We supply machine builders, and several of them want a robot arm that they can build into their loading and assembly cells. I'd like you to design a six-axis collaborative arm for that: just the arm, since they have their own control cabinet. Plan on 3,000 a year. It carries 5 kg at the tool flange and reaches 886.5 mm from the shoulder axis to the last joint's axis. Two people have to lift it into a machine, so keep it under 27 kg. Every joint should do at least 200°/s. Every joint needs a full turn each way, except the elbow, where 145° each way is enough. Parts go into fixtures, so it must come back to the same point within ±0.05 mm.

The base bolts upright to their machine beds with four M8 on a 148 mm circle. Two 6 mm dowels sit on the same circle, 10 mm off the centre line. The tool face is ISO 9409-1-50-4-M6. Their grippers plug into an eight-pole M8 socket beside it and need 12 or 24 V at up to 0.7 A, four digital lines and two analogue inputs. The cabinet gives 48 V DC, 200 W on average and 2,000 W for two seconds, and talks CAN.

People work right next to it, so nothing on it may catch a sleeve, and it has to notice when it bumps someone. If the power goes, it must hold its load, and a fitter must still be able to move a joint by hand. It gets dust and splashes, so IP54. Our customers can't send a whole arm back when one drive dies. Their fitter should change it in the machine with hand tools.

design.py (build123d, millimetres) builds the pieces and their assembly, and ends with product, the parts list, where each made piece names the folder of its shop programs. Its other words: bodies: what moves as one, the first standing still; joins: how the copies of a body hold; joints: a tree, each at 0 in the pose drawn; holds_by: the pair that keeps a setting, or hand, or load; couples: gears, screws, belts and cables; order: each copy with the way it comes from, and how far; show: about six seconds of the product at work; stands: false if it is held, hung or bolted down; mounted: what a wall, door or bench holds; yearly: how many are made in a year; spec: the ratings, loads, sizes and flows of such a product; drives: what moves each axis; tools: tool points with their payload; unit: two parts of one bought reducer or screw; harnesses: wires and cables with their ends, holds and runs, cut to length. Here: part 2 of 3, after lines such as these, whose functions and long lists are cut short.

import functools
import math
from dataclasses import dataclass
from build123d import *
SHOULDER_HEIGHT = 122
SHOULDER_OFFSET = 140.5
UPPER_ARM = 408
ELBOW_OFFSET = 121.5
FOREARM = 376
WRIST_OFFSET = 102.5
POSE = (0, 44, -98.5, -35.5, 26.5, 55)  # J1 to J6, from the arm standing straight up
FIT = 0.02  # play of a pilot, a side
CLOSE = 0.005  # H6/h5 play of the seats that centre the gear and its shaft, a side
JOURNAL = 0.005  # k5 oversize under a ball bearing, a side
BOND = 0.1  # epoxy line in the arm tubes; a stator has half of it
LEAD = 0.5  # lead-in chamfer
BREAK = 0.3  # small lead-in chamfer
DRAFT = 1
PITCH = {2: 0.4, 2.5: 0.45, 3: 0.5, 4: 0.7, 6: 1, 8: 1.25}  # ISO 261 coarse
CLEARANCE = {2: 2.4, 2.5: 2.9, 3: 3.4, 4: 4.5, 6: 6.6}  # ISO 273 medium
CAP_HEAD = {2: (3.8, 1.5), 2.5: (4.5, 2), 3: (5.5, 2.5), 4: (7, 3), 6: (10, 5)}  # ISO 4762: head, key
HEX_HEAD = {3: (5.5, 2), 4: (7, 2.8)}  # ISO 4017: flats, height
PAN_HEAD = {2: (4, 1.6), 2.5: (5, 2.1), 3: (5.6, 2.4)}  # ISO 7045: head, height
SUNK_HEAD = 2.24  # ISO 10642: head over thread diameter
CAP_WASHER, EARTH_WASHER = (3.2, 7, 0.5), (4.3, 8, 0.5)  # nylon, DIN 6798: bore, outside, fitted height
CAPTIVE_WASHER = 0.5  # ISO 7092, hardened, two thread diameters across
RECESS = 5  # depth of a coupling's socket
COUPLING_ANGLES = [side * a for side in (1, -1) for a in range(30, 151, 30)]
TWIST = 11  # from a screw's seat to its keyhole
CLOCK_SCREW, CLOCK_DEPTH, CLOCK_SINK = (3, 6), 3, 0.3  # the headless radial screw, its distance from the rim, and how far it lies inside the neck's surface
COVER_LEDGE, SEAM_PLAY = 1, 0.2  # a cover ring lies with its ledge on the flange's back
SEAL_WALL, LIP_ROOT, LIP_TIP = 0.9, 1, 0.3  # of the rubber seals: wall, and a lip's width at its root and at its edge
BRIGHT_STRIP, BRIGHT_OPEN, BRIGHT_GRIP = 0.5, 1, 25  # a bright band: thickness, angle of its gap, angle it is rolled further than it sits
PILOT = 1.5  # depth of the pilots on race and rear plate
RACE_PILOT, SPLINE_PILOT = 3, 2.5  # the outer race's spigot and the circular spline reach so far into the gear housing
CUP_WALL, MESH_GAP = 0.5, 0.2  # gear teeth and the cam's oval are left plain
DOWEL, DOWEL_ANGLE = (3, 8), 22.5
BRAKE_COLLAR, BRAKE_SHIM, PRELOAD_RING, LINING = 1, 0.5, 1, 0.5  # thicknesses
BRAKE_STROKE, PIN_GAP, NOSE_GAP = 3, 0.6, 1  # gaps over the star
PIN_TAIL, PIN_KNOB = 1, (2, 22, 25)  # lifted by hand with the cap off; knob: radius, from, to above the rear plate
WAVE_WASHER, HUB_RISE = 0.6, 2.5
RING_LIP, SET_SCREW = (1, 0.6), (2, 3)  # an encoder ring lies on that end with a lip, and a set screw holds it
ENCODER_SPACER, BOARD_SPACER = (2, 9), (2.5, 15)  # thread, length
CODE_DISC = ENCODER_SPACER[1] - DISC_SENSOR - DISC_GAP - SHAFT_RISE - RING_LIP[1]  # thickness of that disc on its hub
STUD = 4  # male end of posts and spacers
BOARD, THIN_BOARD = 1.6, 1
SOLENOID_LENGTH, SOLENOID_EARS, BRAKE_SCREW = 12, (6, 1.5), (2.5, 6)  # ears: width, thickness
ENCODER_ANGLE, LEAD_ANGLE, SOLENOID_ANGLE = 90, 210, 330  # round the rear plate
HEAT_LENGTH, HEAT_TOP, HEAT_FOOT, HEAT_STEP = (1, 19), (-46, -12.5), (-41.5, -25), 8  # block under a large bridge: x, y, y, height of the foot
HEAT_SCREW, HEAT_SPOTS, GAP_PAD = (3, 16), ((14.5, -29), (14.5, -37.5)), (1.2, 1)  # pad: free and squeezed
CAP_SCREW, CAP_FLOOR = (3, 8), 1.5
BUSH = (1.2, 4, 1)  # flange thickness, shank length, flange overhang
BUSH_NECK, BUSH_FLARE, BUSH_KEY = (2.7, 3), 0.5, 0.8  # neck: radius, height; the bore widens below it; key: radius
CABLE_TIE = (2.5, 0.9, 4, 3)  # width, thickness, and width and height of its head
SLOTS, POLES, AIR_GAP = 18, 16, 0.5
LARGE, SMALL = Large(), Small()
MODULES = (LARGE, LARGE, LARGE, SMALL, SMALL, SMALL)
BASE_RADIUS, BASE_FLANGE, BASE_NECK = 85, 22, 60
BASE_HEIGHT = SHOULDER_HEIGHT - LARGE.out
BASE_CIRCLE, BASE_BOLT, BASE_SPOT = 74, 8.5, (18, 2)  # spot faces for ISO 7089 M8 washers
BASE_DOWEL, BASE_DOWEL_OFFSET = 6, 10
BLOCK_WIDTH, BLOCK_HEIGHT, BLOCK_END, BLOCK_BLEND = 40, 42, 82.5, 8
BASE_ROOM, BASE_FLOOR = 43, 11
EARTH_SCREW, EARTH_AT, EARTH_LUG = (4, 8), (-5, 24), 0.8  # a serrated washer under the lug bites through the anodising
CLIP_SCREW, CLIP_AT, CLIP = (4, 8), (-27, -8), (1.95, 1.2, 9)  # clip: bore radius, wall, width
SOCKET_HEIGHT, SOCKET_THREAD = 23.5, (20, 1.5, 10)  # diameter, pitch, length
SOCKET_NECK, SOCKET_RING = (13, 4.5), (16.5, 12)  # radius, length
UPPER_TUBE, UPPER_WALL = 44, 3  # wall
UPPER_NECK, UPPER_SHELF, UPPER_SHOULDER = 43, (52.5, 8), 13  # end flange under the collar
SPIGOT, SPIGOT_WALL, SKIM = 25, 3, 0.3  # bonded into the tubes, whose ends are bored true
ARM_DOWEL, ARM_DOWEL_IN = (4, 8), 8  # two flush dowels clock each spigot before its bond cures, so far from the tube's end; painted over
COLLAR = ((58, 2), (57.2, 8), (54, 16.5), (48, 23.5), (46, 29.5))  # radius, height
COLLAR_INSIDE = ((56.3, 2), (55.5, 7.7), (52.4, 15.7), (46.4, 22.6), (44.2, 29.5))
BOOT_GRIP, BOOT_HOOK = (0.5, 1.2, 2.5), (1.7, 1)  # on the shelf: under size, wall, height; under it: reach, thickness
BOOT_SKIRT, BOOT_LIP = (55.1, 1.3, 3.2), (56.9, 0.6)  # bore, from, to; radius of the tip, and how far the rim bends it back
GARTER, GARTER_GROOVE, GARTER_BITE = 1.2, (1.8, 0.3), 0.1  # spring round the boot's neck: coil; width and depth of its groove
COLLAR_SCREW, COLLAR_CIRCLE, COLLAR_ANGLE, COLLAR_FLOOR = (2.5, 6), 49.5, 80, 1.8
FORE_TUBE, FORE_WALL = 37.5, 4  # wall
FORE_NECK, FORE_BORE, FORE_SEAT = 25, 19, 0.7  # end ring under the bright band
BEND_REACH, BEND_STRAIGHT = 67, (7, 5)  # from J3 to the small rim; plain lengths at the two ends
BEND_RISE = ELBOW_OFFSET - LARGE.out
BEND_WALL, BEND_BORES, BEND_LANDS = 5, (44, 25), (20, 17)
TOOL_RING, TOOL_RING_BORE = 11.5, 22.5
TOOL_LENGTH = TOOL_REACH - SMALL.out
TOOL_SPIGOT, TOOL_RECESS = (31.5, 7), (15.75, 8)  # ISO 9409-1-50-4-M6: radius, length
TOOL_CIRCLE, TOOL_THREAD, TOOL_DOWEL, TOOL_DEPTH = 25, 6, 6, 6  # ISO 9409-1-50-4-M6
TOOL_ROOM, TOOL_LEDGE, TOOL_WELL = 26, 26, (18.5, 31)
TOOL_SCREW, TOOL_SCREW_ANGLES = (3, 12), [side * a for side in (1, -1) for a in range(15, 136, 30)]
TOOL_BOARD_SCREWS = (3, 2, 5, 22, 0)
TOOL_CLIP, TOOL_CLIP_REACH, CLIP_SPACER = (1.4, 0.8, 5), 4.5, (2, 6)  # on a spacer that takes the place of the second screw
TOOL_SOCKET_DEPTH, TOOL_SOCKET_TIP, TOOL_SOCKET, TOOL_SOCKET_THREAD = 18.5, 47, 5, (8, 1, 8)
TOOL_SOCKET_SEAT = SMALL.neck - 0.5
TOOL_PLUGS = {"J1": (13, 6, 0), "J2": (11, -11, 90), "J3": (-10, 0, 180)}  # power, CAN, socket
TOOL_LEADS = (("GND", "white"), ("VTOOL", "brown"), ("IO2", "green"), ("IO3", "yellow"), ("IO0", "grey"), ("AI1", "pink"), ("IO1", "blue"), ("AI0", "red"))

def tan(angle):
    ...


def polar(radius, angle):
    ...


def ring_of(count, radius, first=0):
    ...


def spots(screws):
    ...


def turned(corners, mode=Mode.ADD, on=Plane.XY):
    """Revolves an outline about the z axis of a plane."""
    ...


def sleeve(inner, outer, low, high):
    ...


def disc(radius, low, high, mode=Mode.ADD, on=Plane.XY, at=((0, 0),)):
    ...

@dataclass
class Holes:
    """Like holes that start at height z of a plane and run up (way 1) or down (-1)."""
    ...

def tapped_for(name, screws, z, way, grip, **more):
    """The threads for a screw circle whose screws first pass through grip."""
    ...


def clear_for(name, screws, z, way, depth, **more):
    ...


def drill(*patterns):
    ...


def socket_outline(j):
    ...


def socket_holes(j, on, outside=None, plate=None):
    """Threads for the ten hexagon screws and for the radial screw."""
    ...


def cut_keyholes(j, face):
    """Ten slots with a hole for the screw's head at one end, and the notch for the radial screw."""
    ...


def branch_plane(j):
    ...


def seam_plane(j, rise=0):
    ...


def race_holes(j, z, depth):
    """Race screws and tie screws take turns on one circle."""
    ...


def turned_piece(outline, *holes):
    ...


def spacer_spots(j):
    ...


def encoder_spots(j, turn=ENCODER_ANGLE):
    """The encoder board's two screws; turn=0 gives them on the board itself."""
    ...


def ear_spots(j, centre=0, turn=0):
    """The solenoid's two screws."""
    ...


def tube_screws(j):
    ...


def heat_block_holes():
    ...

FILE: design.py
def boot_outline():
    """The seal of an upper arm's coupling, under the collar: it grips and hooks the flange's shelf, covers screws and keyholes,
    and presses its lip on the housing's rim. It is drawn as moulded."""
    (shelf, under), (tight, wall, height), (reach, hook), (skirt, low, high), (tip, press) = UPPER_SHELF, BOOT_GRIP, BOOT_HOOK, BOOT_SKIRT, BOOT_LIP
    bore, outer, middle, (width, depth) = shelf - tight, skirt + SEAL_WALL, under + height / 2, GARTER_GROOVE
    return [(tip, -press), (tip + LIP_TIP, 0.5 - press), (outer, low + 0.4), (outer - 0.05, high + 0.4), (bore + wall, middle - width / 2),
            (bore + wall - depth, middle), (bore + wall, middle + width / 2), (bore + wall - 0.05, under + height),
            (bore + 0.05, under + height), (bore, under), (shelf - reach, under), (shelf - reach + 0.05, under - hook), (shelf + tight, under - hook),
            (skirt - 0.05, high), (skirt, low), (tip - LIP_TIP, -press)]


def make_collar_boot():
    return turned_piece(boot_outline())


def make_garter_spring():
    """An endless coil that clamps the boot's neck on the shelf; its turns are left plain"""
    (shelf, under), (tight, wall, height) = UPPER_SHELF, BOOT_GRIP
    with BuildPart() as part:
        with Locations((0, 0, under + height / 2)):
            Torus(shelf - tight + wall - GARTER_GROOVE[1] - GARTER_BITE + GARTER / 2, GARTER / 2)
    return part.part


def make_bright_band():
    with BuildPart() as part:
        with BuildSketch(Plane.XZ):
            Polygon(*sleeve(SMALL.neck - BRIGHT_STRIP, SMALL.neck, SEAM_PLAY, SMALL.gap - SEAM_PLAY), align=None)
        revolve(axis=Axis.Z, revolution_arc=360 - BRIGHT_OPEN)
    return part.part


# ================================================================ links
BASE_COUPLING = Plane((0, 0, BASE_HEIGHT), (-1, 0, 0), (0, 0, 1))
BASE_SOCKET = Plane((-BLOCK_END, 0, SOCKET_HEIGHT), (0, 0, 1), (-1, 0, 0))


def base_outlines():
    """The flange with its flat, and the neck with the socket's block."""
    with BuildSketch() as flange:
        Circle(BASE_RADIUS)
        split(bisect_by=Plane.YZ.offset(-BLOCK_END), keep=Keep.TOP)
    with BuildSketch() as block:
        Circle(BASE_NECK)
        Rectangle(BLOCK_END, BLOCK_WIDTH, align=(Align.MAX, Align.CENTER))
        fillet(block.vertices().filter_by_position(Axis.X, -BASE_NECK, 0), BLOCK_BLEND)
    return flange.sketch, block.sketch


def base_holes():
    across = math.sqrt(BASE_CIRCLE ** 2 - BASE_DOWEL_OFFSET ** 2)
    d, pitch, length = SOCKET_THREAD
    return [Holes("mounting bolts", ring_of(4, BASE_CIRCLE, 45), BASE_FLANGE, -1, BASE_BOLT, BASE_FLANGE, through=True, counterbore=BASE_SPOT),
            Holes("dowels", [(-BASE_DOWEL_OFFSET, side * across) for side in (1, -1)], 0, 1, BASE_DOWEL, BASE_FLANGE, through=True, reamed=True),
            Holes("earth and clip threads", [EARTH_AT, CLIP_AT], BASE_FLOOR, -1, *EARTH_SCREW, tapped=True),
            Holes("socket thread", [(0, 0)], 0, -1, d, length + 2 * pitch, tapped=True, fine=pitch, beyond=BLOCK_END - BASE_ROOM + 2, on=BASE_SOCKET),
            *socket_holes(LARGE, BASE_COUPLING, outside=BASE_NECK)]


def make_base():
    flange, block = base_outlines()
    with BuildPart() as part:
        extrude(flange, amount=BASE_FLANGE)
        extrude(block, amount=BLOCK_HEIGHT)
        turned([(0, BLOCK_HEIGHT), (BASE_NECK, BLOCK_HEIGHT), (BASE_NECK, BASE_HEIGHT, 1), (0, BASE_HEIGHT)])
        turned(socket_outline(LARGE), Mode.SUBTRACT, BASE_COUPLING)
        disc(BASE_ROOM, BASE_FLOOR, BASE_HEIGHT, Mode.SUBTRACT)
        drill(*base_holes())
    return part.part


UPPER_LENGTH = UPPER_ARM - 2 * (LARGE.branch + UPPER_SHOULDER)
FORE_LENGTH = FOREARM - BEND_REACH - SMALL.branch - 2 * SMALL.gap


def arm_tube_outline(radius, wall, length):
    bore, seat, depth = radius - wall, radius - wall + SKIM, SPIGOT + 1
    return [(seat, 0), (radius, 0), (radius, length), (seat, length), (seat, length - depth), (bore, length - depth), (bore, depth), (seat, depth)]


def arm_dowel_holes(radius, *heights):
    """Two opposite holes at each height, from the outside of a tube through its wall and the spigot's."""
    return [Holes("dowels", [(z, 0) for z in heights], radius, -1, *ARM_DOWEL, through=True, reamed=True, on=Plane((0, 0, 0), (0, 0, 1), (0, side, 0))) for side in (1, -1)]


def arm_tube(radius, wall, length):
    return turned_piece(arm_tube_outline(radius, wall, length), *arm_dowel_holes(radius, ARM_DOWEL_IN, length - ARM_DOWEL_IN))


def make_upper_arm_tube():
    return arm_tube(UPPER_TUBE, UPPER_WALL, UPPER_LENGTH)


def make_forearm_tube():
    return arm_tube(FORE_TUBE, FORE_WALL, FORE_LENGTH)


UPPER_DOWELS, FORE_DOWELS = arm_dowel_holes(UPPER_TUBE, UPPER_SHOULDER + ARM_DOWEL_IN), arm_dowel_holes(FORE_TUBE, SMALL.gap + ARM_DOWEL_IN)


def upper_arm_flange_outline():
    spigot, back, (shelf, under) = UPPER_TUBE - UPPER_WALL + SKIM - BOND, LARGE.flange - RECESS, UPPER_SHELF
    bore, end = UPPER_TUBE - UPPER_WALL - SPIGOT_WALL - 1, UPPER_SHOULDER + SPIGOT
    return [(bore, -RECESS, 1), (LARGE.pilot - LARGE.play, -RECESS, LEAD), (LARGE.pilot - LARGE.play, back), (UPPER_NECK, back), (UPPER_NECK, under),
            (shelf, under), (shelf, UPPER_SHOULDER, LEAD), (spigot, UPPER_SHOULDER), (spigot, end, 1), (bore, end, 1)]


def collar_spots():
    return [polar(COLLAR_CIRCLE, side * COLLAR_ANGLE) for side in (1, -1)]


def upper_arm_flange_holes():
    at = [(side * x, y) for x, y in collar_spots() for side in (1, -1)]
    return [Holes("collar threads", at, UPPER_SHOULDER, -1, COLLAR_SCREW[0], UPPER_SHOULDER - UPPER_SHELF[1], tapped=True, through=True)]


def make_upper_arm_flange():
    with BuildPart() as part:
        turned(upper_arm_flange_outline())
        cut_keyholes(LARGE, -RECESS)
        drill(*upper_arm_flange_holes(), *UPPER_DOWELS)
    return part.part


def collar_body(curve):
    with BuildPart() as body:
        with BuildSketch(Plane.XZ.rotated((0, 0, 180))):
            with BuildLine():
                Spline(*curve, tangents=[polar(1, 90 + 3 * DRAFT)] * 2)
                Polyline(curve[-1], (0, curve[-1][1]), (0, curve[0][1]), curve[0])
            make_face()
        revolve(axis=Axis.Z)
    return body.part


def collar_outside():
    body = collar_body(COLLAR)
    with BuildPart() as part:
        add(body)
        with BuildSketch(Plane.XY.offset(UPPER_SHOULDER + COLLAR_FLOOR)):
            with Locations(*collar_spots()):
                Circle(CAP_HEAD[COLLAR_SCREW[0]][0] / 2 + 0.3)
        extrude(amount=COLLAR[-1][1], taper=-DRAFT, mode=Mode.SUBTRACT)
        split(bisect_by=Plane((0.05, 0, 0), z_dir=(1, 0, -tan(0.6 * DRAFT))), keep=Keep.TOP)
    return part.part


def collar_room():
    body = collar_body(COLLAR_INSIDE)
    with BuildPart() as room:
        add(body)
        with BuildSketch(Plane.XY.offset(UPPER_SHOULDER)):
            with Locations(*collar_spots()):
                Circle(CAP_HEAD[COLLAR_SCREW[0]][0] / 2 + 1.8)
        extrude(amount=COLLAR[-1][1], taper=-DRAFT, mode=Mode.SUBTRACT)
        disc(CLEARANCE[COLLAR_SCREW[0]] / 2, UPPER_SHOULDER, UPPER_SHOULDER + COLLAR_FLOOR, at=collar_spots())
    return room.part


def make_collar_half():
    outside, room = collar_outside(), collar_room()
    with BuildPart() as part:
        add(outside)
        add(room, mode=Mode.SUBTRACT)
    return part.part


def forearm_ring_outline():
    spigot, back, seat = FORE_TUBE - FORE_WALL + SKIM - BOND, SMALL.flange - RECESS, SMALL.gap - FORE_SEAT
    bore, end, rim = FORE_TUBE - FORE_WALL - SPIGOT_WALL, SMALL.gap + SPIGOT, SMALL.pilot - SMALL.play
    return [(FORE_BORE, -RECESS, 1), (rim, -RECESS, LEAD), (rim, back), (FORE_NECK, back), (FORE_NECK, seat), (rim, seat), (rim, SMALL.gap),
            (spigot, SMALL.gap), (spigot, end, 1), (bore, end, LEAD), (bore, seat + SMALL.flange), (FORE_BORE, seat + SMALL.flange, 1)]


def make_forearm_ring():
    with BuildPart() as part:
        turned(forearm_ring_outline())
        cut_keyholes(SMALL, -RECESS)
        drill(*FORE_DOWELS)
    return part.part


# The bend stands on its large rim: z runs along J3's axis, x along the forearm.
BEND_LARGE = Plane((0, 0, 0), (1, 0, 0), (0, 0, -1))
BEND_SMALL = Plane((BEND_REACH, 0, BEND_RISE), (0, 0, -1), (1, 0, 0))


def bend_sweep(wall=0):
    """A quarter turn that narrows from the large coupling to the forearm, and leaves both ends square."""
    large, small, start, stop = LARGE.neck - wall, SMALL.neck - wall, BEND_STRAIGHT[0], BEND_REACH - BEND_STRAIGHT[1]
    half_circle, fullness = ((1, 0, 1), (1, 2, 1 / 3), (-1, 2, 1 / 3), (-1, 0, 1)), 0.55
    sides = []
    for side in (1, -1):
        rows = []
        for u, v, _ in half_circle:
            a, b = Vector(large * u, large * v * side, start), Vector(stop, small * v * side, BEND_RISE - small * u)
            rows.append([a, a + Vector(0, 0, fullness * (b.Z - a.Z)), b - Vector(fullness * (b.X - a.X), 0, 0), b])
        sides.append(Face.make_bezier_surface(rows, [[weight] * 4 for _, _, weight in half_circle]))
    edges = Shell(sides).edges()
    ends = [Face(Wire(edges.filter_by_position(axis, at - 0.01, at + 0.01))) for axis, at in ((Axis.Z, start), (Axis.X, stop))]
    return Solid(Shell(sides + ends))


def bend_skin(stock=0):
    with BuildPart() as skin:
        add(bend_sweep())
        disc(LARGE.neck, -stock, BEND_STRAIGHT[0])
        disc(SMALL.neck, -BEND_STRAIGHT[1], stock, on=BEND_SMALL)
    return skin.part


def bend_room(prints=1):
    with BuildPart() as room:
        add(bend_sweep(BEND_WALL))
        for end, land in zip((BEND_LARGE, BEND_SMALL), BEND_LANDS):
            split(bisect_by=end.offset(-land), keep=Keep.BOTTOM)
        for end, land, bore in zip((BEND_LARGE, BEND_SMALL), BEND_LANDS, BEND_BORES):
            disc(bore, -land - 1, prints, on=end)
    return room.part


def bend_holes():
    return socket_holes(LARGE, BEND_LARGE) + socket_holes(SMALL, BEND_SMALL)


def make_elbow_bend():
    skin, room = bend_skin(), bend_room()
    with BuildPart() as part:
        add(skin)
        add(room, mode=Mode.SUBTRACT)
        turned(socket_outline(LARGE), Mode.SUBTRACT, BEND_LARGE)
        turned(socket_outline(SMALL), Mode.SUBTRACT, BEND_SMALL)
        drill(*bend_holes())
    return part.part


# The tool flange lies in its coupling's plane: the socket and the dowel hole are opposite the radial screw.
TOOL_SOCKET_PLANE = Plane((0, 0, -TOOL_SOCKET_DEPTH), (0, 0, 1), (-1, 0, 0))
TOOL_SCREW_SPOTS = [polar(SMALL.coupling_circle, a) for a in TOOL_SCREW_ANGLES]


def tool_ring_outline():
    foot = -TOOL_RING - PILOT
    return [(TOOL_RING_BORE, foot, BREAK), (TOOL_ROOM - FIT, foot, BREAK), (TOOL_ROOM - FIT, -TOOL_RING), (SMALL.neck, -TOOL_RING, BREAK),
            (SMALL.neck, 0), (SMALL.pilot, 0, LEAD), (SMALL.pilot, -RECESS), (TOOL_RING_BORE, -RECESS, LEAD)]


def tool_ring_holes():
    d = TOOL_SCREW[0]
    return [Holes("sunk screws", TOOL_SCREW_SPOTS, -RECESS, -1, CLEARANCE[d], TOOL_RING - RECESS, through=True, countersink=SUNK_HEAD * d + 0.4),
            *socket_holes(SMALL, Plane.XY, plate=TOOL_RING - RECESS)]


def make_tool_ring():
    return turned_piece(tool_ring_outline(), *tool_ring_holes())


def tool_flange_outline():
    (spigot, length), (recess, depth), (well, floor), face = TOOL_SPIGOT, TOOL_RECESS, TOOL_WELL, -TOOL_LENGTH
    return [(recess, face, LEAD), (spigot, face, LEAD), (spigot, face + length), (SMALL.neck, face + length, 1), (SMALL.neck, -TOOL_RING, BREAK),
            (TOOL_ROOM, -TOOL_RING, BREAK), (TOOL_ROOM, -TOOL_LEDGE), (well, -TOOL_LEDGE), (well, -floor), (0, -floor), (0, face + depth), (recess, face + depth)]


def tool_flange_holes():
    d, pitch, _ = TOOL_SOCKET_THREAD
    return [Holes("tool threads", ring_of(4, TOOL_CIRCLE, 45), -TOOL_LENGTH, 1, TOOL_THREAD, TOOL_DEPTH, tapped=True),
            Holes("tool dowel", [(-TOOL_CIRCLE, 0)], -TOOL_LENGTH, 1, TOOL_DOWEL, TOOL_DEPTH, reamed=True),
            Holes("ring threads", TOOL_SCREW_SPOTS, -TOOL_RING, -1, TOOL_SCREW[0], 7, tapped=True),
            tapped_for("board threads", TOOL_BOARD_SCREWS, -TOOL_LEDGE, -1, BOARD),
            Holes("socket thread", [(0, 0)], SMALL.neck, -1, d, SMALL.neck - TOOL_ROOM + 0.5, tapped=True, through=True, fine=pitch,
                  counterbore=(2 * TOOL_SOCKET + 1, SMALL.neck - TOOL_SOCKET_SEAT), on=TOOL_SOCKET_PLANE)]


def make_tool_flange():
    return turned_piece(tool_flange_outline(), *tool_flange_holes())


# ================================================================ bought parts
def shank(d, length):
    return [(d / 2, -length, 0.12 * d), (0, -length)]


def hexagon(flats, low, high, mode=Mode.ADD):
    with BuildSketch(Plane.XY.offset(low)) as outline:
        RegularPolygon(flats / 2, 6, major_radius=False)
    extrude(outline.sketch, amount=high - low, mode=mode)


def make_cap_screw(d, length):
    head, key = CAP_HEAD[d]
    with BuildPart() as part:
        turned([(0, d), (head / 2, d, 0.1 * d), (head / 2, 0), (d / 2, 0), *shank(d, length)])
        hexagon(key, 0.45 * d, d, Mode.SUBTRACT)
    return part.part


def make_hex_screw(d, length):
    """With its captive washer, which bridges the slot and passes the keyhole."""
    flats, height = HEX_HEAD[d]
    with BuildPart() as part:
        turned([(0, CAPTIVE_WASHER), (d, CAPTIVE_WASHER), (d, 0), (d / 2, 0), *shank(d, length - CAPTIVE_WASHER)])
        hexagon(flats, CAPTIVE_WASHER, CAPTIVE_WASHER + height)
    return part.part


def make_set_screw(d, length):
    with BuildPart() as part:
        turned([(0, 0), (d / 2, 0), *shank(d, length)])
        hexagon(0.45 * d, -0.4 * d, 0, Mode.SUBTRACT)
    return part.part


def make_pan_screw(d, length):
    head, height = PAN_HEAD[d]
    with BuildPart() as part:
        turned([(0, height), (head / 2, height, height / 2), (head / 2, 0), (d / 2, 0), *shank(d, length)])
        with BuildSketch(Plane.XY.offset(height)):
            Rectangle(d, d / 4)
            Rectangle(d / 4, d)
        extrude(amount=-0.6 * height, mode=Mode.SUBTRACT)
    return part.part


def make_sunk_screw(d, length):
    with BuildPart() as part:
        turned([(0, 0), (SUNK_HEAD * d / 2, 0), (d / 2, -(SUNK_HEAD - 1) * d / 2), *shank(d, length)])
        hexagon(2 * d / 3, -0.45 * d, 0, Mode.SUBTRACT)
    return part.part


def make_spacer(d, length):
    with BuildPart() as part:
        turned([(0, 0), (d / 2, 0), *shank(d, STUD)])
        hexagon(d + 2, 0, length)
        disc(d / 2, length - 2.5 * d, length, Mode.SUBTRACT)
    return part.part


def spacer_threads(d, length):
    return [{"male": True, "d": d, "pitch": PITCH[d], "from": [0, 0, 0], "to": [0, 0, -STUD]},
            {"male": False, "d": d, "pitch": PITCH[d], "from": [0, 0, length], "to": [0, 0, length - 2.5 * d]}]


def make_washer(bore, outside, height):
    return turned_piece(sleeve(bore / 2, outside / 2, 0, height))  # waves and teeth are left flat


def make_dowel(d, length):
    return turned_piece([(0, 0), (d / 2, 0, BREAK), (d / 2, length, BREAK), (0, length)])  # without its m6 oversize


def ball_track(bore, outside, width, gap):
    radius = bore / 2 + (outside - bore) / 6 + gap
    return [(radius, 0), (radius, width / 2 - 1), (radius + 1, width / 2), (radius, width / 2 + 1), (radius, width)]


def make_inner_ring(bore, outside, width):
    return turned_piece([(bore / 2, width, 0.2), (bore / 2, 0, 0.2), *ball_track(bore, outside, width, 0)])


def make_outer_ring(bore, outside, width):
    return turned_piece([(outside / 2, width, 0.2), (outside / 2, 0, 0.2), *ball_track(bore, outside, width, 0.1)])


def make_lip_seal(bore, outside, width):
    inner, outer = bore / 2, outside / 2  # lip and jacket are drawn as fitted, without their squeeze
    return turned_piece([(inner, 0), (inner + 0.5, 0), (inner + 1, width - 1), (outer - 0.7, width - 1), (outer - 0.7, 0),
                         (outer, 0), (outer, width), (inner + 0.5, width), (inner, 0.6)])


def make_wave_washer(j):
    return make_washer(j.bearing[1] - 4, j.bearing[1] - 0.6, WAVE_WASHER)


def brake_spring_sizes(j):
    return 2 * j.brake_seat + 0.5, 2 * j.collar - 1, j.brake_spring[1]


def brake_shim_sizes(j):
    return 2 * j.brake_seat + 0.1, 2 * j.shim, BRAKE_SHIM


def lining_sizes(j):
    return 2 * j.brake_seat + 1, 2 * j.brake_ring, LINING


def make_circlip(groove, thickness, width, on_shaft=False):
    outer = groove / 2 + width * on_shaft
    with BuildPart() as part:
        with BuildSketch():
            Circle(outer)
            Circle(outer - width, mode=Mode.SUBTRACT)
            Rectangle(groove, width if on_shaft else groove / 4, align=(Align.MIN, Align.CENTER), mode=Mode.SUBTRACT)
        extrude(amount=thickness)
    return part.part


def make_guide_bush(bore, outside, length, flange, thickness):
    return turned_piece([(bore / 2, -thickness, BREAK), (flange / 2, -thickness), (flange / 2, 0), (outside / 2, 0),
                         (outside / 2, length - thickness, BREAK), (bore / 2, length - thickness)])


def make_gap_pad():
    with BuildPart() as part:
        with BuildSketch():
            Polygon(*sleeve(*HEAT_LENGTH, *HEAT_TOP), align=None)
        extrude(amount=GAP_PAD[0])
    return part.part


def make_outer_race(j):
    low, high = j.web - j.race_width, j.web_top + RACE_PILOT
    return turned_piece([(j.inner_race + 0.2, low), (j.race, low, LEAD), (j.race, j.web, LEAD), (j.spline, j.web), (j.spline, high, BREAK),
                         (j.race_spigot, high), (j.race_spigot, j.web), (j.inner_race + 0.2, j.web)],
                        race_holes(j, low, j.race_width))


def inner_race_holes(j):
    d = j.flange_screws[1]
    return [tapped_for("cup threads", j.cup_screws, j.cup_seat, -1, j.boss_height + j.clamp_ring),
            Holes("cup dowels", spots(j.cup_dowels), j.cup_seat, -1, j.cup_dowels[1], j.cup_dowels[2] - j.boss_height + BREAK),
            tapped_for("flange threads", j.flange_screws, j.hub, 1, j.hub - j.face - d - 0.5),
            Holes("dowel", [polar(j.flange_screws[3], DOWEL_ANGLE)], j.hub, 1, DOWEL[0], DOWEL[1] / 2)]


def make_inner_race(j):
    bore = j.tube + 0.75
    return turned_piece([(j.boss, j.hub, BREAK), (j.inner_race, j.hub), (j.inner_race, j.race_top), (j.boss, j.race_top, BREAK), (j.boss, j.cup_seat),
                         (bore, j.cup_seat), (bore, j.hub + PILOT), (j.boss, j.hub + PILOT)], *inner_race_holes(j))


def make_circular_spline(j):
    return turned_piece([(j.cup + MESH_GAP, j.gear, LEAD), (j.spline, j.gear, LEAD), (j.spline, j.floor, LEAD), (j.cup + MESH_GAP, j.floor)],
                        clear_for("screws", j.spline_screws, j.gear, 1, j.gear_width))


def make_flexspline(j):
    bottom, bore = j.cup_seat + j.boss_height, j.tube + 1.5
    return turned_piece([(bore, j.cup_seat), (j.boss - CLOSE, j.cup_seat, BREAK), (j.boss - CLOSE, bottom - CUP_WALL), (j.cup, bottom - CUP_WALL),
                         (j.cup, j.floor - 0.5), (j.cup - CUP_WALL, j.floor - 0.5), (j.cup - CUP_WALL, bottom), (bore, bottom)],
                        clear_for("screws", j.cup_screws, bottom, -1, j.boss_height),
                        Holes("dowels", spots(j.cup_dowels), bottom, -1, j.cup_dowels[1], j.boss_height, through=True))


def make_wave_generator(j):
    rim, top, pilot = j.cup - CUP_WALL - MESH_GAP, j.floor - 0.5, j.bearing[0] / 2 + JOURNAL + CLOSE
    return turned_piece([(j.shaft_bore, j.gear), (rim - 4, j.gear), (rim - 4, j.gear + 1), (rim - 1, j.gear + 1), (rim - 1, j.gear), (rim - LEAD, j.gear), (rim, j.gear + 3 * LEAD),
                         (rim, top), (pilot, top, BREAK), (pilot, j.shaft_end), (j.shaft_bore, j.shaft_end)],
                        clear_for("screws", j.cam_screws, j.gear, 1, j.shaft_end - j.gear))


def make_stator(j):
    inner, outer = j.stator_bore + 1.8, j.stator - 2
    width = 2 * inner * tan(180 / SLOTS) - 0.4
    with BuildPart() as part:
        turned([(j.stator_bore, j.stack[0]), (j.stator, j.stack[0], BREAK), (j.stator, j.stack[1]), (j.stator_bore, j.stack[1])])
        with BuildSketch(*[Plane.YZ.rotated((0, 0, LEAD_ANGLE + k * 360 / SLOTS)).offset(inner) for k in range(SLOTS)]):
            with Locations((0, sum(j.stack) / 2)):
                RectangleRounded(width, j.stack_length + 2 * j.end_turns, width / 4)
        extrude(amount=outer - inner)
    return part.part


def make_rotor(j):
    with BuildPart() as part:
        with BuildSketch(Plane.XY.offset(j.stack[0])):
            Circle(j.stator_bore - AIR_GAP)
            Circle(j.rotor_seat + FIT, mode=Mode.SUBTRACT)
            with PolarLocations(j.stator_bore, POLES):
                Rectangle(5, 0.8, mode=Mode.SUBTRACT)
        extrude(amount=j.stack_length)
    return part.part


def encoder_rings(j):
    """The motor's code disc and the output's magnet: radius of its seat, outer radius, underside, and the end that it lies on."""
    return {"motor": (j.bearing[0] / 2 + JOURNAL, j.motor_ring, j.plate_top + HUB_RISE + 0.5, j.shaft_top),
            "output": (j.tube, j.output_ring, j.shaft_top + RING_LIP[1] + 0.5, j.tube_top)}


def set_screw_hole(seat, outer, low, end):
    return Holes("set screw", [(low + 0.85 * SET_SCREW[0], 0)], outer, -1, SET_SCREW[0], outer - seat + 0.2, tapped=True, through=True, on=Plane((0, 0, 0), (0, 0, 1), (-1, 0, 0)))


def make_encoder_ring(seat, outer, low, end):
    bore, (lip, thickness) = seat + CLOSE, RING_LIP
    return turned_piece([(bore, low, BREAK), (outer, low), (outer, end + thickness), (seat - lip, end + thickness), (seat - lip, end), (bore, end)],
                        set_screw_hole(seat, outer, low, end))


def make_code_disc(seat, outer, low, end):
    hub, (lip, thickness) = make_encoder_ring(seat, outer, low, end), RING_LIP
    with BuildPart() as part:
        add(hub)
        turned(sleeve(seat + lip, outer, end + thickness, end + thickness + CODE_DISC))
    return part.part


PLUNGER_HEAD = (5, 8)  # where the plunger lies in the solenoid; the arm is drawn switched on, its pins pulled in


def make_solenoid(j):
    nose, guide, chamber, (low, high) = j.brake_top + NOSE_GAP - j.plate_top, j.pin + 0.03, j.pin + 1.1, PLUNGER_HEAD
    (width, thickness), spigot, tail = SOLENOID_EARS, j.solenoid_nose / 2 - FIT / 2, PIN_TAIL + 0.1
    with BuildPart() as part:
        disc(j.solenoid, 0, SOLENOID_LENGTH)
        turned([(0, nose), (spigot, nose, BREAK), (spigot, 0), (0, 0)])
        with BuildSketch():
            SlotCenterToCenter(2 * j.solenoid + width, width, rotation=90)
        extrude(amount=thickness)
        disc(CLEARANCE[BRAKE_SCREW[0]] / 2, 0, thickness, Mode.SUBTRACT, at=ear_spots(j))
        turned([(0, nose), (guide, nose), (guide, low - BRAKE_STROKE), (chamber, low - BRAKE_STROKE), (chamber, high), (tail, high),
                (tail, SOLENOID_LENGTH), (0, SOLENOID_LENGTH)], Mode.SUBTRACT)
    return part.part


def make_brake_pin(j):
    tip, (low, high), (knob, neck, top) = j.brake_top + PIN_GAP - j.plate_top, PLUNGER_HEAD, PIN_KNOB
    return turned_piece([(0, tip), (j.pin, tip, BREAK), (j.pin, low), (j.pin + 1, low), (j.pin + 1, high), (PIN_TAIL, high),
                         (PIN_TAIL, neck), (knob, neck), (knob, top, LEAD), (0, top)])


def make_base_socket():
    (d, _, length), (neck, rise), (ring, width) = SOCKET_THREAD, SOCKET_NECK, SOCKET_RING
    with BuildPart() as part:
        turned([(0, 2), (d / 2, 2), (d / 2, rise + width), (ring, rise + width, 2), (ring, rise, 2), (neck, rise), (neck, 0), (d / 2, 0), (d / 2, -length, 1), (0, -length)])
        disc(1.5, rise, rise + width, Mode.SUBTRACT, at=ring_of(18, ring + 0.9))
        disc(1, 2, rise + width - 4, at=ring_of(5, d / 4))
    return part.part


def make_cable_clip(bore, wall, width, reach, thread):
    with BuildPart() as part:
        with BuildSketch(Plane.YZ):
            Polygon(*sleeve(-width / 2, reach, 0, 2 * wall), align=None)
            with Locations((reach, bore + wall)):
                Circle(bore + wall)
                Circle(bore, mode=Mode.SUBTRACT)
        extrude(amount=width / 2, both=True)
        disc(CLEARANCE[thread] / 2, 0, 2 * wall, Mode.SUBTRACT)
    return part.part


def make_cable_tie():
    (width, thickness, head, height), loop = CABLE_TIE, BUSH_NECK[0]
    with BuildPart() as part:
        with BuildSketch():
            Circle(loop + thickness)
            Rectangle(head, loop + height, align=(Align.CENTER, Align.MAX))
            Circle(loop, mode=Mode.SUBTRACT)
        extrude(amount=width)
    return part.part

def make_tool_socket():
    (d, _, length), tip = TOOL_SOCKET_THREAD, TOOL_SOCKET_TIP - TOOL_SOCKET_SEAT
    with BuildPart() as part:
        turned([(0, tip), (TOOL_SOCKET, tip, LEAD), (TOOL_SOCKET, 0), (d / 2, 0), *shank(d, length)])
        disc(0.5, 2, tip, Mode.SUBTRACT, at=ring_of(18, TOOL_SOCKET + 0.25))
    return part.part


# ================================================================ where the axes lie
def leaning(angle):
    return Vector(0, 0, 1).rotate(Axis((0, 0, 0), OUTWARD), angle)


OUTWARD = Vector(0, -1, 0).rotate(Axis.Z, POSE[0])
UPPER_WAY, FORE_WAY, WRIST_WAY = leaning(POSE[1]), leaning(sum(POSE[1:3])), leaning(sum(POSE[1:4]))
TOOL_WAY = OUTWARD.rotate(Axis((0, 0, 0), WRIST_WAY), POSE[4])
SOCKET_WAY = WRIST_WAY.rotate(Axis((0, 0, 0), TOOL_WAY), POSE[5])
J1 = Plane((0, 0, SHOULDER_HEIGHT), OUTWARD, (0, 0, 1))
J2 = Plane(J1.origin + OUTWARD * SHOULDER_OFFSET, UPPER_WAY, OUTWARD)
J3 = Plane(J2.origin + UPPER_WAY * UPPER_ARM, -UPPER_WAY, OUTWARD)
J4 = Plane(J3.origin - OUTWARD * ELBOW_OFFSET + FORE_WAY * FOREARM, -FORE_WAY, -OUTWARD)
J5 = Plane(J4.origin + OUTWARD * WRIST_OFFSET, -OUTWARD, -WRIST_WAY)
J6 = Plane(J5.origin + WRIST_WAY * WRIST_OFFSET, -WRIST_WAY, -TOOL_WAY)
BEND = Plane(J3.origin - OUTWARD * LARGE.out, FORE_WAY, -OUTWARD)
TOOL = Plane(J6.origin + TOOL_WAY * SMALL.out, -SOCKET_WAY, -TOOL_WAY)
TOOL_CLIP_SEAT = Plane(TOOL.location * Rot(0, 0, 360 / TOOL_BOARD_SCREWS[0]) * Pos(TOOL_BOARD_SCREWS[3], 0, BOARD - TOOL_LEDGE + CLIP_SPACER[1]) * Rot(0, 0, 90))
FRAMES = (J1, J2, J3, J4, J5, J6)
AXES = (Vector(0, 0, 1), OUTWARD, OUTWARD, OUTWARD, WRIST_WAY, TOOL_WAY)
BRANCHES = [Plane(frame.location * branch_plane(j).location) for frame, j in zip(FRAMES, MODULES)]
ELBOW_IN, ELBOW_OUT = Plane(BEND.location * BEND_LARGE.location), Plane(BEND.location * BEND_SMALL.location)
OUTPUT_SOCKETS = (BASE_COUPLING, BRANCHES[0], ELBOW_IN, BRANCHES[4], BRANCHES[5], TOOL)  # where each output flange is coupled
LINKS = ("base", "shoulder", "upper arm", "forearm", "wrist 1", "wrist 2", "tool")
HOUSING_LINKS = ("shoulder", "upper arm", "upper arm", "forearm", "wrist 1", "wrist 2")
OUTPUT_LINKS = ("base", "shoulder", "forearm", "wrist 1", "wrist 2", "tool")
JOINT_NAMES = ("J1 base", "J2 shoulder", "J3 elbow", "J4 wrist 1", "J5 wrist 2", "J6 wrist 3")

# ================================================================ copies, and how they go together
# Cap and collar screws clamp PC-ABS, which threadlocker cracks: an all-round nylon patch locks and seals them.
# The other screws go in with threadlocker, which also seals the radial screws, and the faces and screw heads
# round the gear's grease with flange sealant; none of these is listed
PLACES, BODIES, JOINS = {}, {link: [] for link in LINKS}, []


def fit(piece, body, *places):
    """Enters copies of a piece on a body, and gives their names."""
    known = PLACES.setdefault(piece, [])
    names = [f"{piece}-{len(known) + k + 1}" for k in range(len(places))]
    known += places
    BODIES.setdefault(body, []).extend(names)
    return names


def at(frame, z=0, where=((0, 0),), flip=False):
    """Places at a height in a frame; flipped, a screw's shank points along +z."""
    return [frame.location * Pos(x, y, z) * Rot(180 * flip, 0, 0) for x, y in where]


def put(copies, way=None, travel=40):
    return {"put": copies, "from": list(way), "travel": travel} if way else {"put": copies}


def build_module(k):
    """Fits one joint module; gives its copies by role, and the steps that build it."""
    j, frame, label = MODULES[k], FRAMES[k], f"J{k + 1}"
    output, up, down = OUTPUT_SOCKETS[k].offset(j.out), frame.z_dir, -frame.z_dir
    fixed, driven, rotor = HOUSING_LINKS[k], OUTPUT_LINKS[k], f"{label} rotor"
    solenoid = [frame.location * Rot(0, 0, SOLENOID_ANGLE) * Pos(j.pin_circle, 0, j.plate_top)]
    encoder, boss_top = j.plate_top + ENCODER_SPACER[1], j.cup_seat + j.boss_height
    sized = {
        fixed: {"housing": at(frame), "cap": at(frame), "gasket": [frame.location * seam_plane(j).location], "gear housing": at(frame),
                "motor housing": at(frame), "rear plate": at(frame), "stator": at(frame), "circular spline": at(frame), "outer race": at(frame),
                "shaft seal": at(frame, j.floor), "bearing circlip": at(frame, j.floor + j.seal[2]), "bearing outer ring": at(frame, j.front_seat) + at(frame, j.plate),
                "wave washer": at(frame, j.plate + j.bearing[2]), "solenoid": solenoid,
                "drive board": at(frame, j.board), "encoder board": [at(frame, encoder)[0] * Rot(0, 0, ENCODER_ANGLE)],
                "wire bush": at(frame, j.board + BOARD), "cap post": at(frame, j.plate_top, ring_of(*j.posts)),
                "race screw": at(frame, j.web - j.race_width, spots(j.race_screws), True),
                "tie screw": at(frame, j.web - j.race_width, spots(j.tie_screws), True),
                "spline screw": at(frame, j.floor, spots(j.spline_screws)), "plate screw": at(frame, j.plate_top, spots(j.plate_screws))},
        driven: {"inner race": at(output), "flexspline": at(output), "output flange": at(output), "cable tube": at(output), "tube flange": at(output),
                 "guide bush": at(output, j.tube_end), "tube bearing inner ring": at(output, j.tube_seat), "output encoder ring": at(frame),
                 "cup dowel": at(output, boss_top - BREAK - j.cup_dowels[2], spots(j.cup_dowels)), "clamp ring": at(output, boss_top),
                 "cup screw": at(output, boss_top + j.clamp_ring, spots(j.cup_screws)),
                 "flange screw": at(output, j.face + j.flange_screws[1] + 0.5, spots(j.flange_screws), True)},
        rotor: {"motor shaft": at(frame), "rotor": at(frame), "wave generator": at(frame), "brake shim": at(frame, j.spring_seat),
                "brake spring": at(frame, j.spring_seat + BRAKE_SHIM), "preload ring": at(frame, j.lower_ring) + at(frame, j.upper_ring),
                "brake lining": at(frame, j.star - LINING) + at(frame, j.brake_top), "brake circlip": at(frame, j.upper_ring + PRELOAD_RING),
                "bearing inner ring": at(frame, j.front_seat) + at(frame, j.plate), "tube seal": at(frame, j.tube_seal_seat),
                "tube bearing outer ring": at(frame, j.tube_seat), "circlip": at(frame, j.clip), "motor encoder ring": at(frame),
                "cam screw": at(frame, j.gear, spots(j.cam_screws), True)},
        f"{label} brake star": {"brake ring": at(frame, j.star)},
        f"{label} brake pin": {"brake pin": solenoid}}
    c = {role: fit(f"{j.name} {role}", body, *places) for body, roles in sized.items() for role, places in roles.items()}
    c["edge bush"] = fit("Edge bush" if k <= MODULES.index(SMALL) else "Small wire bush", fixed, *at(frame, j.board + BOARD, [(j.edge_bush, 0)]))
    c["wire tie"], c["edge tie"] = (fit("Cable tie", fixed, *at(frame, j.board + BOARD + BUSH[0], [(x, 0)])) for x in (0, j.edge_bush))
    c["dowel"] = fit("Flange dowel", driven, *at(output, j.hub - DOWEL[1] / 2, [polar(j.flange_screws[3], DOWEL_ANGLE)]))
    c["tube screw"] = fit("Tube flange screw", driven, *at(output, j.tube_end, spots(tube_screws(j)), True))
    for (ring, sizes), body in zip(encoder_rings(j).items(), (rotor, driven)):
        hole = set_screw_hole(*sizes)
        c[f"{ring} set screw"] = fit("Encoder set screw", body, frame.location * at(hole.on, sizes[0] + SET_SCREW[1], hole.at)[0])
    c["encoder spacer"] = fit("Encoder spacer", fixed, *at(frame, j.plate_top, encoder_spots(j)))
    c["encoder screw"] = fit("Small board screw", fixed, *at(frame, encoder + THIN_BOARD, encoder_spots(j)))
    c["board spacer"] = fit("Board spacer", fixed, *at(frame, j.plate_top, spacer_spots(j)))
    c["board screw"] = fit("Drive board screw", fixed, *at(frame, j.board + BOARD, spacer_spots(j)))
    c["brake screw"] = fit("Brake screw", fixed, *at(frame, j.plate_top + SOLENOID_EARS[1], ear_spots(j, j.pin_circle, SOLENOID_ANGLE)))
    c["cap washer"] = fit("Cap sealing washer", fixed, *at(frame, j.post_top + CAP_FLOOR, ring_of(*j.posts)))
    c["cap screw"] = fit("Cap screw", fixed, *at(frame, j.post_top + CAP_FLOOR + CAP_WASHER[2], ring_of(*j.posts)))
    cooling = []
    if j is LARGE:
        c["heat block"] = fit("Heat block", fixed, *at(frame, j.plate_top))
        c["heat screw"] = fit("Heat block screw", fixed, *at(frame, j.board - GAP_PAD[1] - heat_block_holes().counterbore[1], HEAT_SPOTS))
        c["gap pad"] = fit("Gap pad", fixed, *at(frame, j.board - GAP_PAD[1]))
        JOINS.append([*c["gap pad"], *c["heat block"], "glue"])
        cooling = [put(c[role], up) for role in ("heat block", "heat screw", "gap pad")]
    front, rear = zip(c["bearing outer ring"], c["bearing inner ring"])
    JOINS.extend([c[a][0], c[b][0], how] for a, b, how in (
        ("stator", "motor housing", "glue"), ("rotor", "motor shaft", "glue"), ("shaft seal", "motor housing", "press"), ("tube seal", "motor shaft", "press"),
        ("tube bearing outer ring", "motor shaft", "press"), ("cable tube", "tube flange", "glue"), ("guide bush", "cable tube", "press"),
        ("wire bush", "drive board", "snap"), ("edge bush", "drive board", "snap"), ("wire tie", "wire bush", "clamp"), ("edge tie", "edge bush", "clamp")))
    JOINS.extend([*pair, "glue"] for pair in zip(c["brake lining"], c["preload ring"]))
    JOINS.extend([ring, c["motor shaft"][0], "press"] for ring in c["bearing inner ring"])
    JOINS.extend([dowel, c["inner race"][0], "press"] for dowel in c["dowel"] + c["cup dowel"])
    (lower_ring, upper_ring), (lower_lining, upper_lining) = c["preload ring"], c["brake lining"]
    clutch = (*c["brake shim"], *c["brake spring"], lower_ring, lower_lining, *c["brake ring"], upper_lining, upper_ring, *c["brake circlip"])
    shaft = [put(c["motor shaft"]), put(c["rotor"], down, 50), *(put([copy], up) for copy in clutch), put(list(rear), up)]
    # A sleeve from the gear's side backs the front bearing's inner ring while the shaft is pressed in; the seal follows.
    drive = [put(c["motor housing"]), put(c["stator"], up, 60), put(list(front), down, 60), put(c["bearing circlip"], down, 60),
             {"group": f"{label} shaft", "steps": shaft}, put([f"@{label} shaft"], up, 70), put(c["shaft seal"], down, 60), put(c["wave washer"], up),
             put(c["rear plate"], up), put(c["plate screw"], up), put(c["wave generator"], down, 50), put(c["cam screw"], down, 50)]
    cup = [put(c["outer race"] + c["inner race"]), put(c["flexspline"], up), put(c["cup dowel"], up, 60), put(c["clamp ring"], up, 60),
           put(c["cup screw"], up, 60), put(c["dowel"], down)]
    # The round cup meshes with the circular spline first, in view from the cap's side. The wave generator comes last, with the motor, which is turned meanwhile.
    steps = [put(c["housing"]), put(c["gear housing"], up, 110), {"group": f"{label} cup", "steps": cup}, put([f"@{label} cup"], down, 70), put(c["race screw"], down),
             put(c["circular spline"], up, 90), put(c["spline screw"], up, 90),
             {"group": f"{label} drive", "steps": drive}, put([f"@{label} drive"], up, 90), put(c["tie screw"], down, 70),
             put(c["output flange"], down), put(c["flange screw"], down),
             {"group": f"{label} tube", "steps": [put(c["tube flange"]), put(c["cable tube"], up), put(c["guide bush"], down)]},
             put([f"@{label} tube"], down, 140), put(c["tube screw"], down),
             put(c["tube seal"], up), put(c["tube bearing outer ring"] + c["tube bearing inner ring"], up), put(c["circlip"], up),
             *(step for ring in encoder_rings(j) for step in (put(c[f"{ring} encoder ring"], up), put(c[f"{ring} set screw"], -frame.x_dir, 10))),
             put(c["solenoid"] + c["brake pin"], up), put(c["brake screw"], up), put(c["encoder spacer"], up), put(c["board spacer"], up), *cooling,
             put(c["encoder board"], up), put(c["encoder screw"], up), put(c["drive board"], up), put(c["board screw"], up), put(c["cap post"], up)]
    return c, steps


def couple(j, socket, body, group, brings_socket):
    """A keyhole coupling: gives the step that stands its screws, and the steps that insert the group, twist it home and clock it."""
    seat = j.flange - RECESS - CAPTIVE_WASHER * (socket in OUTPUT_SOCKETS)
    screws = fit(f"{j.name} coupling screw", body, *at(socket, seat, [polar(j.coupling_circle, a) for a in COUPLING_ANGLES]))
    radial = fit("Radial screw", body, socket.location * Pos(j.neck - CLOCK_SINK, 0, -CLOCK_DEPTH) * Rot(0, 90, 0))
    side = -1 if brings_socket else 1
    twist = {"at": list(socket.origin), "axis": list(socket.z_dir), "angle": -side * TWIST}
    return put(screws, socket.z_dir), [{**put([f"@{group}"], socket.z_dir * side), "turn": twist}, put(radial, socket.x_dir, 10)]


def close_seam(j, socket, body, flange):
    """The slit cover ring and the bright band are sprung open and laid round the gap, with their openings on opposite sides."""
    place = socket.location * Rot(0, 0, 180 * (socket.x_dir.Y < 0))
    ring = fit(f"{j.name} cover ring", body, place)
    # The closed rubber band waits on the housing while the joint is coupled, and is then greased and stretched onto its ring
    band = fit("Rubber band" if j is LARGE else "Small rubber band", body, place)
    JOINS.extend([[*ring, flange, "clamp"], [*band, *ring, "press"]])
    steps = [{"put": ring, "in_place": "opened"}, {"put": band, "in_place": "threaded"}]
    return steps if j is LARGE else [*steps, {"put": fit("Bright band", body, place), "in_place": "opened"}]


def build_arm(body, tube, end, sockets, shoulder, holes):
    """An arm's tube with its two ends, bonded and dowelled; gives the steps."""
    tubes = fit(tube, body, *at(sockets[0], shoulder))
    steps = [put(tubes)]
    for socket in sockets:
        ends = fit(end, body, socket.location)
        JOINS.append([*ends, *tubes, "glue"])
        steps.append(put(ends, -socket.z_dir))
        for h in holes:
            side = Plane(socket.location * h.on.location)
            dowel = fit("Arm dowel", body, *at(side, h.z - h.depth, h.at))
            JOINS.append([*dowel, *ends, "press"])
            steps.append(put(dowel, side.z_dir, 15))
    return steps


COPIES, MODULE_STEPS = zip(*[build_module(k) for k in range(6)])
upper_steps = build_arm("upper arm", "Upper arm tube", "Upper arm flange", BRANCHES[1:3], UPPER_SHOULDER, UPPER_DOWELS)
fore_steps = build_arm("forearm", "Forearm tube", "Forearm ring", (ELBOW_OUT, BRANCHES[3]), SMALL.gap, FORE_DOWELS)
tool_steps = [put(fit("Tool flange", "tool", *at(TOOL))),
              put(fit("Tool socket", "tool", TOOL.location * TOOL_SOCKET_PLANE.offset(TOOL_SOCKET_SEAT).location), SOCKET_WAY),
              put(fit("Tool board", "tool", *at(TOOL, -TOOL_LEDGE)), TOOL.z_dir),
              put(fit("Small board screw", "tool", *at(TOOL, BOARD - TOOL_LEDGE, spots(TOOL_BOARD_SCREWS)[::2])), TOOL.z_dir),
              put(fit("Clip spacer", "tool", *at(TOOL_CLIP_SEAT, -CLIP_SPACER[1])), TOOL.z_dir),
              put(fit("Tool clip", "tool", *at(TOOL_CLIP_SEAT)), TOOL.z_dir),
              put(fit("Small board screw", "tool", *at(TOOL_CLIP_SEAT, 2 * TOOL_CLIP[1])), TOOL.z_dir),
              put(fit("Tool ring", "tool", *at(TOOL)), TOOL.z_dir),
              put(fit("Tool ring screw", "tool", *at(TOOL, -RECESS - 0.2, TOOL_SCREW_SPOTS)), TOOL.z_dir)]
ORDER = [put(fit("Base", "base", Location())), put(fit("Base socket", "base", BASE_SOCKET.location), BASE_SOCKET.z_dir),
         put(fit("Earth washer", "base", Pos(*EARTH_AT, BASE_FLOOR)), (0, 0, 1), 60),
         put(fit("Earth screw", "base", Pos(*EARTH_AT, BASE_FLOOR + EARTH_WASHER[2] + EARTH_LUG)), (0, 0, 1), 60),
         put(fit("Cable clip", "base", Pos(*CLIP_AT, BASE_FLOOR)), (0, 0, 1), 60),
         put(fit("Clip screw", "base", Pos(*CLIP_AT, BASE_FLOOR + 2 * CLIP[1])), (0, 0, 1), 60)]
BUSHES = {f"J{k + 1}" if k < 5 else "tool": [put(c["wire bush"] + c["edge bush"], FRAMES[k].z_dir), {"put": c["wire tie"] + c["edge tie"], "in_place": "tied"}]
          for k, c in enumerate(COPIES)}
# From the base out: each group, its steps, and the coupling that takes it (size, socket, link, whether the socket is on the group).
for group, steps, j, socket, body, brings_socket in (
        ("J1", MODULE_STEPS[0], LARGE, BASE_COUPLING, "base", False),
        ("J2", MODULE_STEPS[1], LARGE, BRANCHES[0], "shoulder", False),
        ("upper arm", upper_steps, LARGE, BRANCHES[1], "upper arm", False),
        ("J3", MODULE_STEPS[2], LARGE, BRANCHES[2], "upper arm", True),
        ("bend", [put(fit("Elbow bend", "forearm", BEND.location))], LARGE, ELBOW_IN, "forearm", True),
        ("forearm", fore_steps, SMALL, ELBOW_OUT, "forearm", False),
        ("J4", MODULE_STEPS[3], SMALL, BRANCHES[3], "forearm", True),
        ("J5", MODULE_STEPS[4], SMALL, BRANCHES[4], "wrist 1", True),
        ("J6", MODULE_STEPS[5], SMALL, BRANCHES[5], "wrist 2", True),
        ("tool", tool_steps, SMALL, TOOL, "tool", True)):
    stand, lock = couple(j, socket, body, group, brings_socket)
    ORDER += [{"group": group, "steps": steps + [stand]}, *lock] if brings_socket else [stand, {"group": group, "steps": steps}, *lock]
    ORDER += BUSHES.get(group, [])
for j, socket, body, c in zip(MODULES, OUTPUT_SOCKETS, OUTPUT_LINKS, COPIES):
    ORDER += close_seam(j, socket, body, *c["output flange"])
for k, socket in enumerate((ELBOW_OUT, BRANCHES[3]), 1):
    ORDER += close_seam(SMALL, socket, "forearm", f"Forearm ring-{k}")
for k, socket in enumerate(BRANCHES[1:3], 1):
    # The boot waits on the tube while the arm is coupled, and is then pulled down over the shelf; the spring is closed round it
    boot, garter = (fit(piece, "upper arm", socket.location) for piece in ("Collar boot", "Garter spring"))
    JOINS.extend([[*boot, f"Upper arm flange-{k}", "press"], [*garter, *boot, "clamp"]])
    ORDER += [{"put": boot, "in_place": "threaded"}, {"put": garter, "in_place": "opened"}]
    for side in (1, -1):
        half = Plane(socket.origin, socket.x_dir * side, socket.z_dir)
        ORDER += [{"put": fit("Collar half", "upper arm", half.location), "path": [list(half.z_dir * 15), list(half.x_dir * 80)]},
                  put(fit("Collar screw", "upper arm", *at(half, UPPER_SHOULDER + COLLAR_FLOOR, collar_spots())), half.z_dir)]
for c, frame in zip(COPIES, FRAMES):
    ORDER += [put(c[role], frame.z_dir, 50) for role in ("gasket", "cap", "cap washer", "cap screw")]

# ================================================================ wiring
# Rails
#   48 V   from the control cabinet, 200 W on average: base socket, then from drive board to drive board, last to the tool board.
#          The cabinet's electronic breaker passes 12 A without end and 42 A (2000 W) for two seconds, the time of a long move, and
#          the control plans its moves within that. Each wrist board has a slow 5 A fuse at its outlet, for the thinner wires
#          behind it (4.5 A at the most, with the joints at their rating); the tool board has 1 A at its input.
#   12 V   1 A, from the LM5164 of each drive board: gate drivers and brake. It goes off when the bus falls under 40.6 V, and the
#          springs then push the brake pins in.
#   3.3 V  from a converter on each board: processor, CAN, current amplifiers, encoders.
#   tool   0, 12 or 24 V at 0.8 A, from the LM5164 of the tool board; a digital output sinks 0.4 A of it.
# The stop buttons give a stop of category 1: the motors brake into the cabinet's chopper, then its contactors cut the 48 V.
# In each joint
#   motor     three half bridges with shunts, J5, the stator's own leads; it generates 38.5 V at the joint's top speed
#   brake     the processor's and a watchdog's switch in series, J7, the solenoid's own leads; within 30 ms of a stall the watchdog
#             drops the brake, shuts the bridge and resets the processor, and stays latched
#   encoders  the output's on an SPI port, the motor's as A, B and index; J6, nine wires
#   commands  CAN, from plug to plug, ended by 120 ohms on the tool board
# The tool's four digital and two analogue lines run from J3 of the tool board to the M8 socket. Earth is screwed to the base.
# A trunk is clamped at its two ends only: it turns freely in the cable tube and its guide bush. It is threaded through its module on the
# bench, gets its keyed housings there and is tested, and is led into the next piece before their coupling closes. The slit bushes are
# laid round it afterwards, and tied. Where a joint makes a full turn each way, the wires lie loose side by side, and each pole is split
# into fine ones: a turn over the 138 (large) or 103 (small) on the axis is 2610 or 3500 degrees a metre, and AWG22 bears 2990, AWG26 3950.
# Into J1 to J6 and the tool: wires a pole, their size, amps without end, free length between the holds
TRUNKS = ((4, "AWG22", 12, 218), (4, "AWG22", 12, 223), (4, "AWG22", 12, 429), (3, "AWG22", 6.5, 557),
          (3, "AWG26", 4.5, 160), (3, "AWG26", 2.5, 160), (3, "AWG26", 0.5, 144))
LONG_TRUNKS = (2, 3)  # in the arm tubes, where they are laid up with a twist
LEAD_LENGTHS = {LARGE: {"J1": 20, "J2": 20, "J3": 29, "J4": 26, "J5": 62, "J6": 28, "J7": 22},
                SMALL: {"J1": 18, "J2": 16, "J3": 24, "J4": 25, "J5": 44, "J6": 21, "J7": 21}}
BASE_LEAD, EARTH_LEAD_LENGTH = 45, 72
TOOL_LEAD_LENGTHS = (36, 68, 15)  # power, CAN, socket


def spot(frame, *local):
    return [round(v, 2) for v in frame.from_local_coords(local)]


def way(frame, *local):
    return list(frame.from_local_coords(local) - frame.origin)


def plug(k, ref, **more):
    return {"board": COPIES[k]["drive board"][0], "ref": ref, **more}


@dataclass
class TrunkEnd:
    """Where a trunk parts into its leads, and the points that take it from there toward the other end."""

    hold: dict
    leads: dict  # name: end, free length, points
    points: list
    pins: list  # for plus, ground, CANH and CANL: the lead, and a pin for each wire


def bus_pins(ways):
    """A power plug has ground in its first row and plus in its second."""
    return [("power", range(ways + 1, 2 * ways + 1)), ("power", range(1, ways + 1)), ("can", [1]), ("can", [2])]


def at_the_board(k, bush, x, refs, points):
    j, frame, after = MODULES[k], FRAMES[k], COPIES[k][bush][0]
    hold = {"by": after, "at": spot(frame, x, 0, j.board + BOARD), "along": list(frame.z_dir), "after": after}
    leads = {name: (plug(k, ref, after=after, fitted_in_place=True), LEAD_LENGTHS[j][ref], [spot(frame, 0.85 * x + 0.15 * j.plugs[ref][0], 0.15 * j.plugs[ref][1], j.board + 10)])
             for name, ref in zip(("power", "can"), refs)}
    leads["power"][0]["out"] = way(frame, *polar(1, j.plugs[refs[0]][2]), 0)
    return TrunkEnd(hold, leads, [spot(frame, x, 0, z) for x, z in points], bus_pins(j.ways))


def through_the_bore(k):
    return at_the_board(k, "wire bush", 0, ("J2", "J4"), [(0, 0), (0, MODULES[k].tube_end)])


def down_the_channel(k):
    j = MODULES[k]
    return at_the_board(k, "edge bush", j.edge_bush, ("J1", "J3"), [(j.edge_bush, j.plate), (j.barrel - 2, j.window[1] + 8)])


def in_the_base():
    inside = SOCKET_THREAD[2] - BLOCK_END
    socket = lambda z, pitch: {"on": "Base socket-1", "by": "lead", "at": [inside, 0, SOCKET_HEIGHT + z], "out": [1, 0, 0], "row": [0, 1, 0], "pitch": pitch}
    clip = {"by": "Cable clip-1", "at": [CLIP_AT[0], 0, BASE_FLOOR + CLIP[0] + CLIP[1]], "along": [1, 0, 0]}
    earth = {"name": "Earth lead", "after": "Earth screw-1", "runs": [["socket", EARTH_LEAD_LENGTH, [-BASE_ROOM, 3, SOCKET_HEIGHT + 4], "screw"]],
             "ends": {"socket": socket(5, 4), "screw": {"on": "Earth screw-1", "by": "ring M4", "at": [*EARTH_AT, BASE_FLOOR + EARTH_WASHER[2]], "out": [-1, 0, 0], "row": [0, 0, 1]}},
             "wires": [["PE", "socket.1", "screw.1", "AWG16 PTFE green-yellow"]]}
    return TrunkEnd(clip, {"socket": (socket(-2, 3), BASE_LEAD, [])}, [[-5, 0, SOCKET_HEIGHT]], [("socket", [k + 1] * LARGE.ways) for k in range(4)]), earth


def in_the_tool():
    """The trunk is plugged and clipped in the flange, so that its twist spares the plugs; it then goes up through J6."""
    level = -TOOL_RING - 1
    clip = {"by": "Tool clip-1", "at": spot(TOOL_CLIP_SEAT, 0, TOOL_CLIP_REACH, TOOL_CLIP[0] + TOOL_CLIP[1]), "along": list(TOOL_CLIP_SEAT.x_dir)}
    leads = {name: ({"board": "Tool board-1", "ref": ref}, length, [spot(TOOL, *polar(TOOL_RING_BORE - 3, angle), level) for angle in angles])
             for name, ref, length, angles in zip(("power", "can"), TOOL_PLUGS, TOOL_LEAD_LENGTHS, ((80,), (80, 40, 0)))}
    back = Plane(TOOL.location * TOOL_SOCKET_PLANE.location).offset(TOOL_SOCKET_SEAT - TOOL_SOCKET_THREAD[2])
    socket = {"on": "Tool socket-1", "by": "lead", "at": list(back.origin), "out": list(-back.z_dir),
              "pins": {str(k + 1): spot(back, *p, 0) for k, p in enumerate(ring_of(8, 1.8))}}
    tail = {"name": "Tool socket leads", "after": "Tool board-1", "ends": {"socket": socket, "board": {"board": "Tool board-1", "ref": "J3", "fitted_in_place": True}},
            "runs": [["socket", TOOL_LEAD_LENGTHS[2], "board"]],
            "wires": [[net, f"board.{k + 1}", f"socket.{k + 1}", f"AWG28 PTFE {colour}", {"IO": 0.4, "AI": 0.1}.get(net[:2], 0.8)] for k, (net, colour) in enumerate(TOOL_LEADS)]}
    return TrunkEnd(clip, leads, [spot(TOOL, x, y, level - 1) for x, y in ((-16, 7), (-8, 0))], bus_pins(SMALL.ways)), tail


def trunk(k, source, load, between=()):
    """From one board to the next."""
    (count, wire, amps, free), sides = TRUNKS[k], {"in": source, "out": load}
    runs = [{"via": ["in", free, *source.points, *between, *load.points[::-1], "out"], **({"cover": "twisted"} if k in LONG_TRUNKS else {})}]
    runs += [{"via": [side, length, *points, f"{name} {side}"], **({} if name == "power" else {"cover": "twisted"})}
             for side, end in sides.items() for name, (_, length, points) in end.leads.items()]
    plus = ">".join(dict.fromkeys((MODULES[k - 1].outlet if k else "+48V", "+48V" if k < 6 else "VIN")))
    cores = ((plus, f"{wire} PTFE flex red", amps / count), ("GND", f"{wire} PTFE flex black", amps / count),
             ("CANH", "AWG26 PTFE flex white", 0.05), ("CANL", "AWG26 PTFE flex blue", 0.05))
    return {"name": f"Trunk to J{k + 1}" if k < 6 else "Trunk to the tool", "after": (source if k < 6 else load).hold["by"], "holds": {side: end.hold for side, end in sides.items()}, "runs": runs,
            "ends": {f"{name} {side}": lead[0] for side, end in sides.items() for name, lead in end.leads.items()},
            "wires": [[net, f"{first} in.{a}", f"{last} out.{b}", *rest]
                      for (net, *rest), (first, starts), (last, ends) in zip(cores, source.pins, load.pins) for a, b in zip(starts, ends)]}
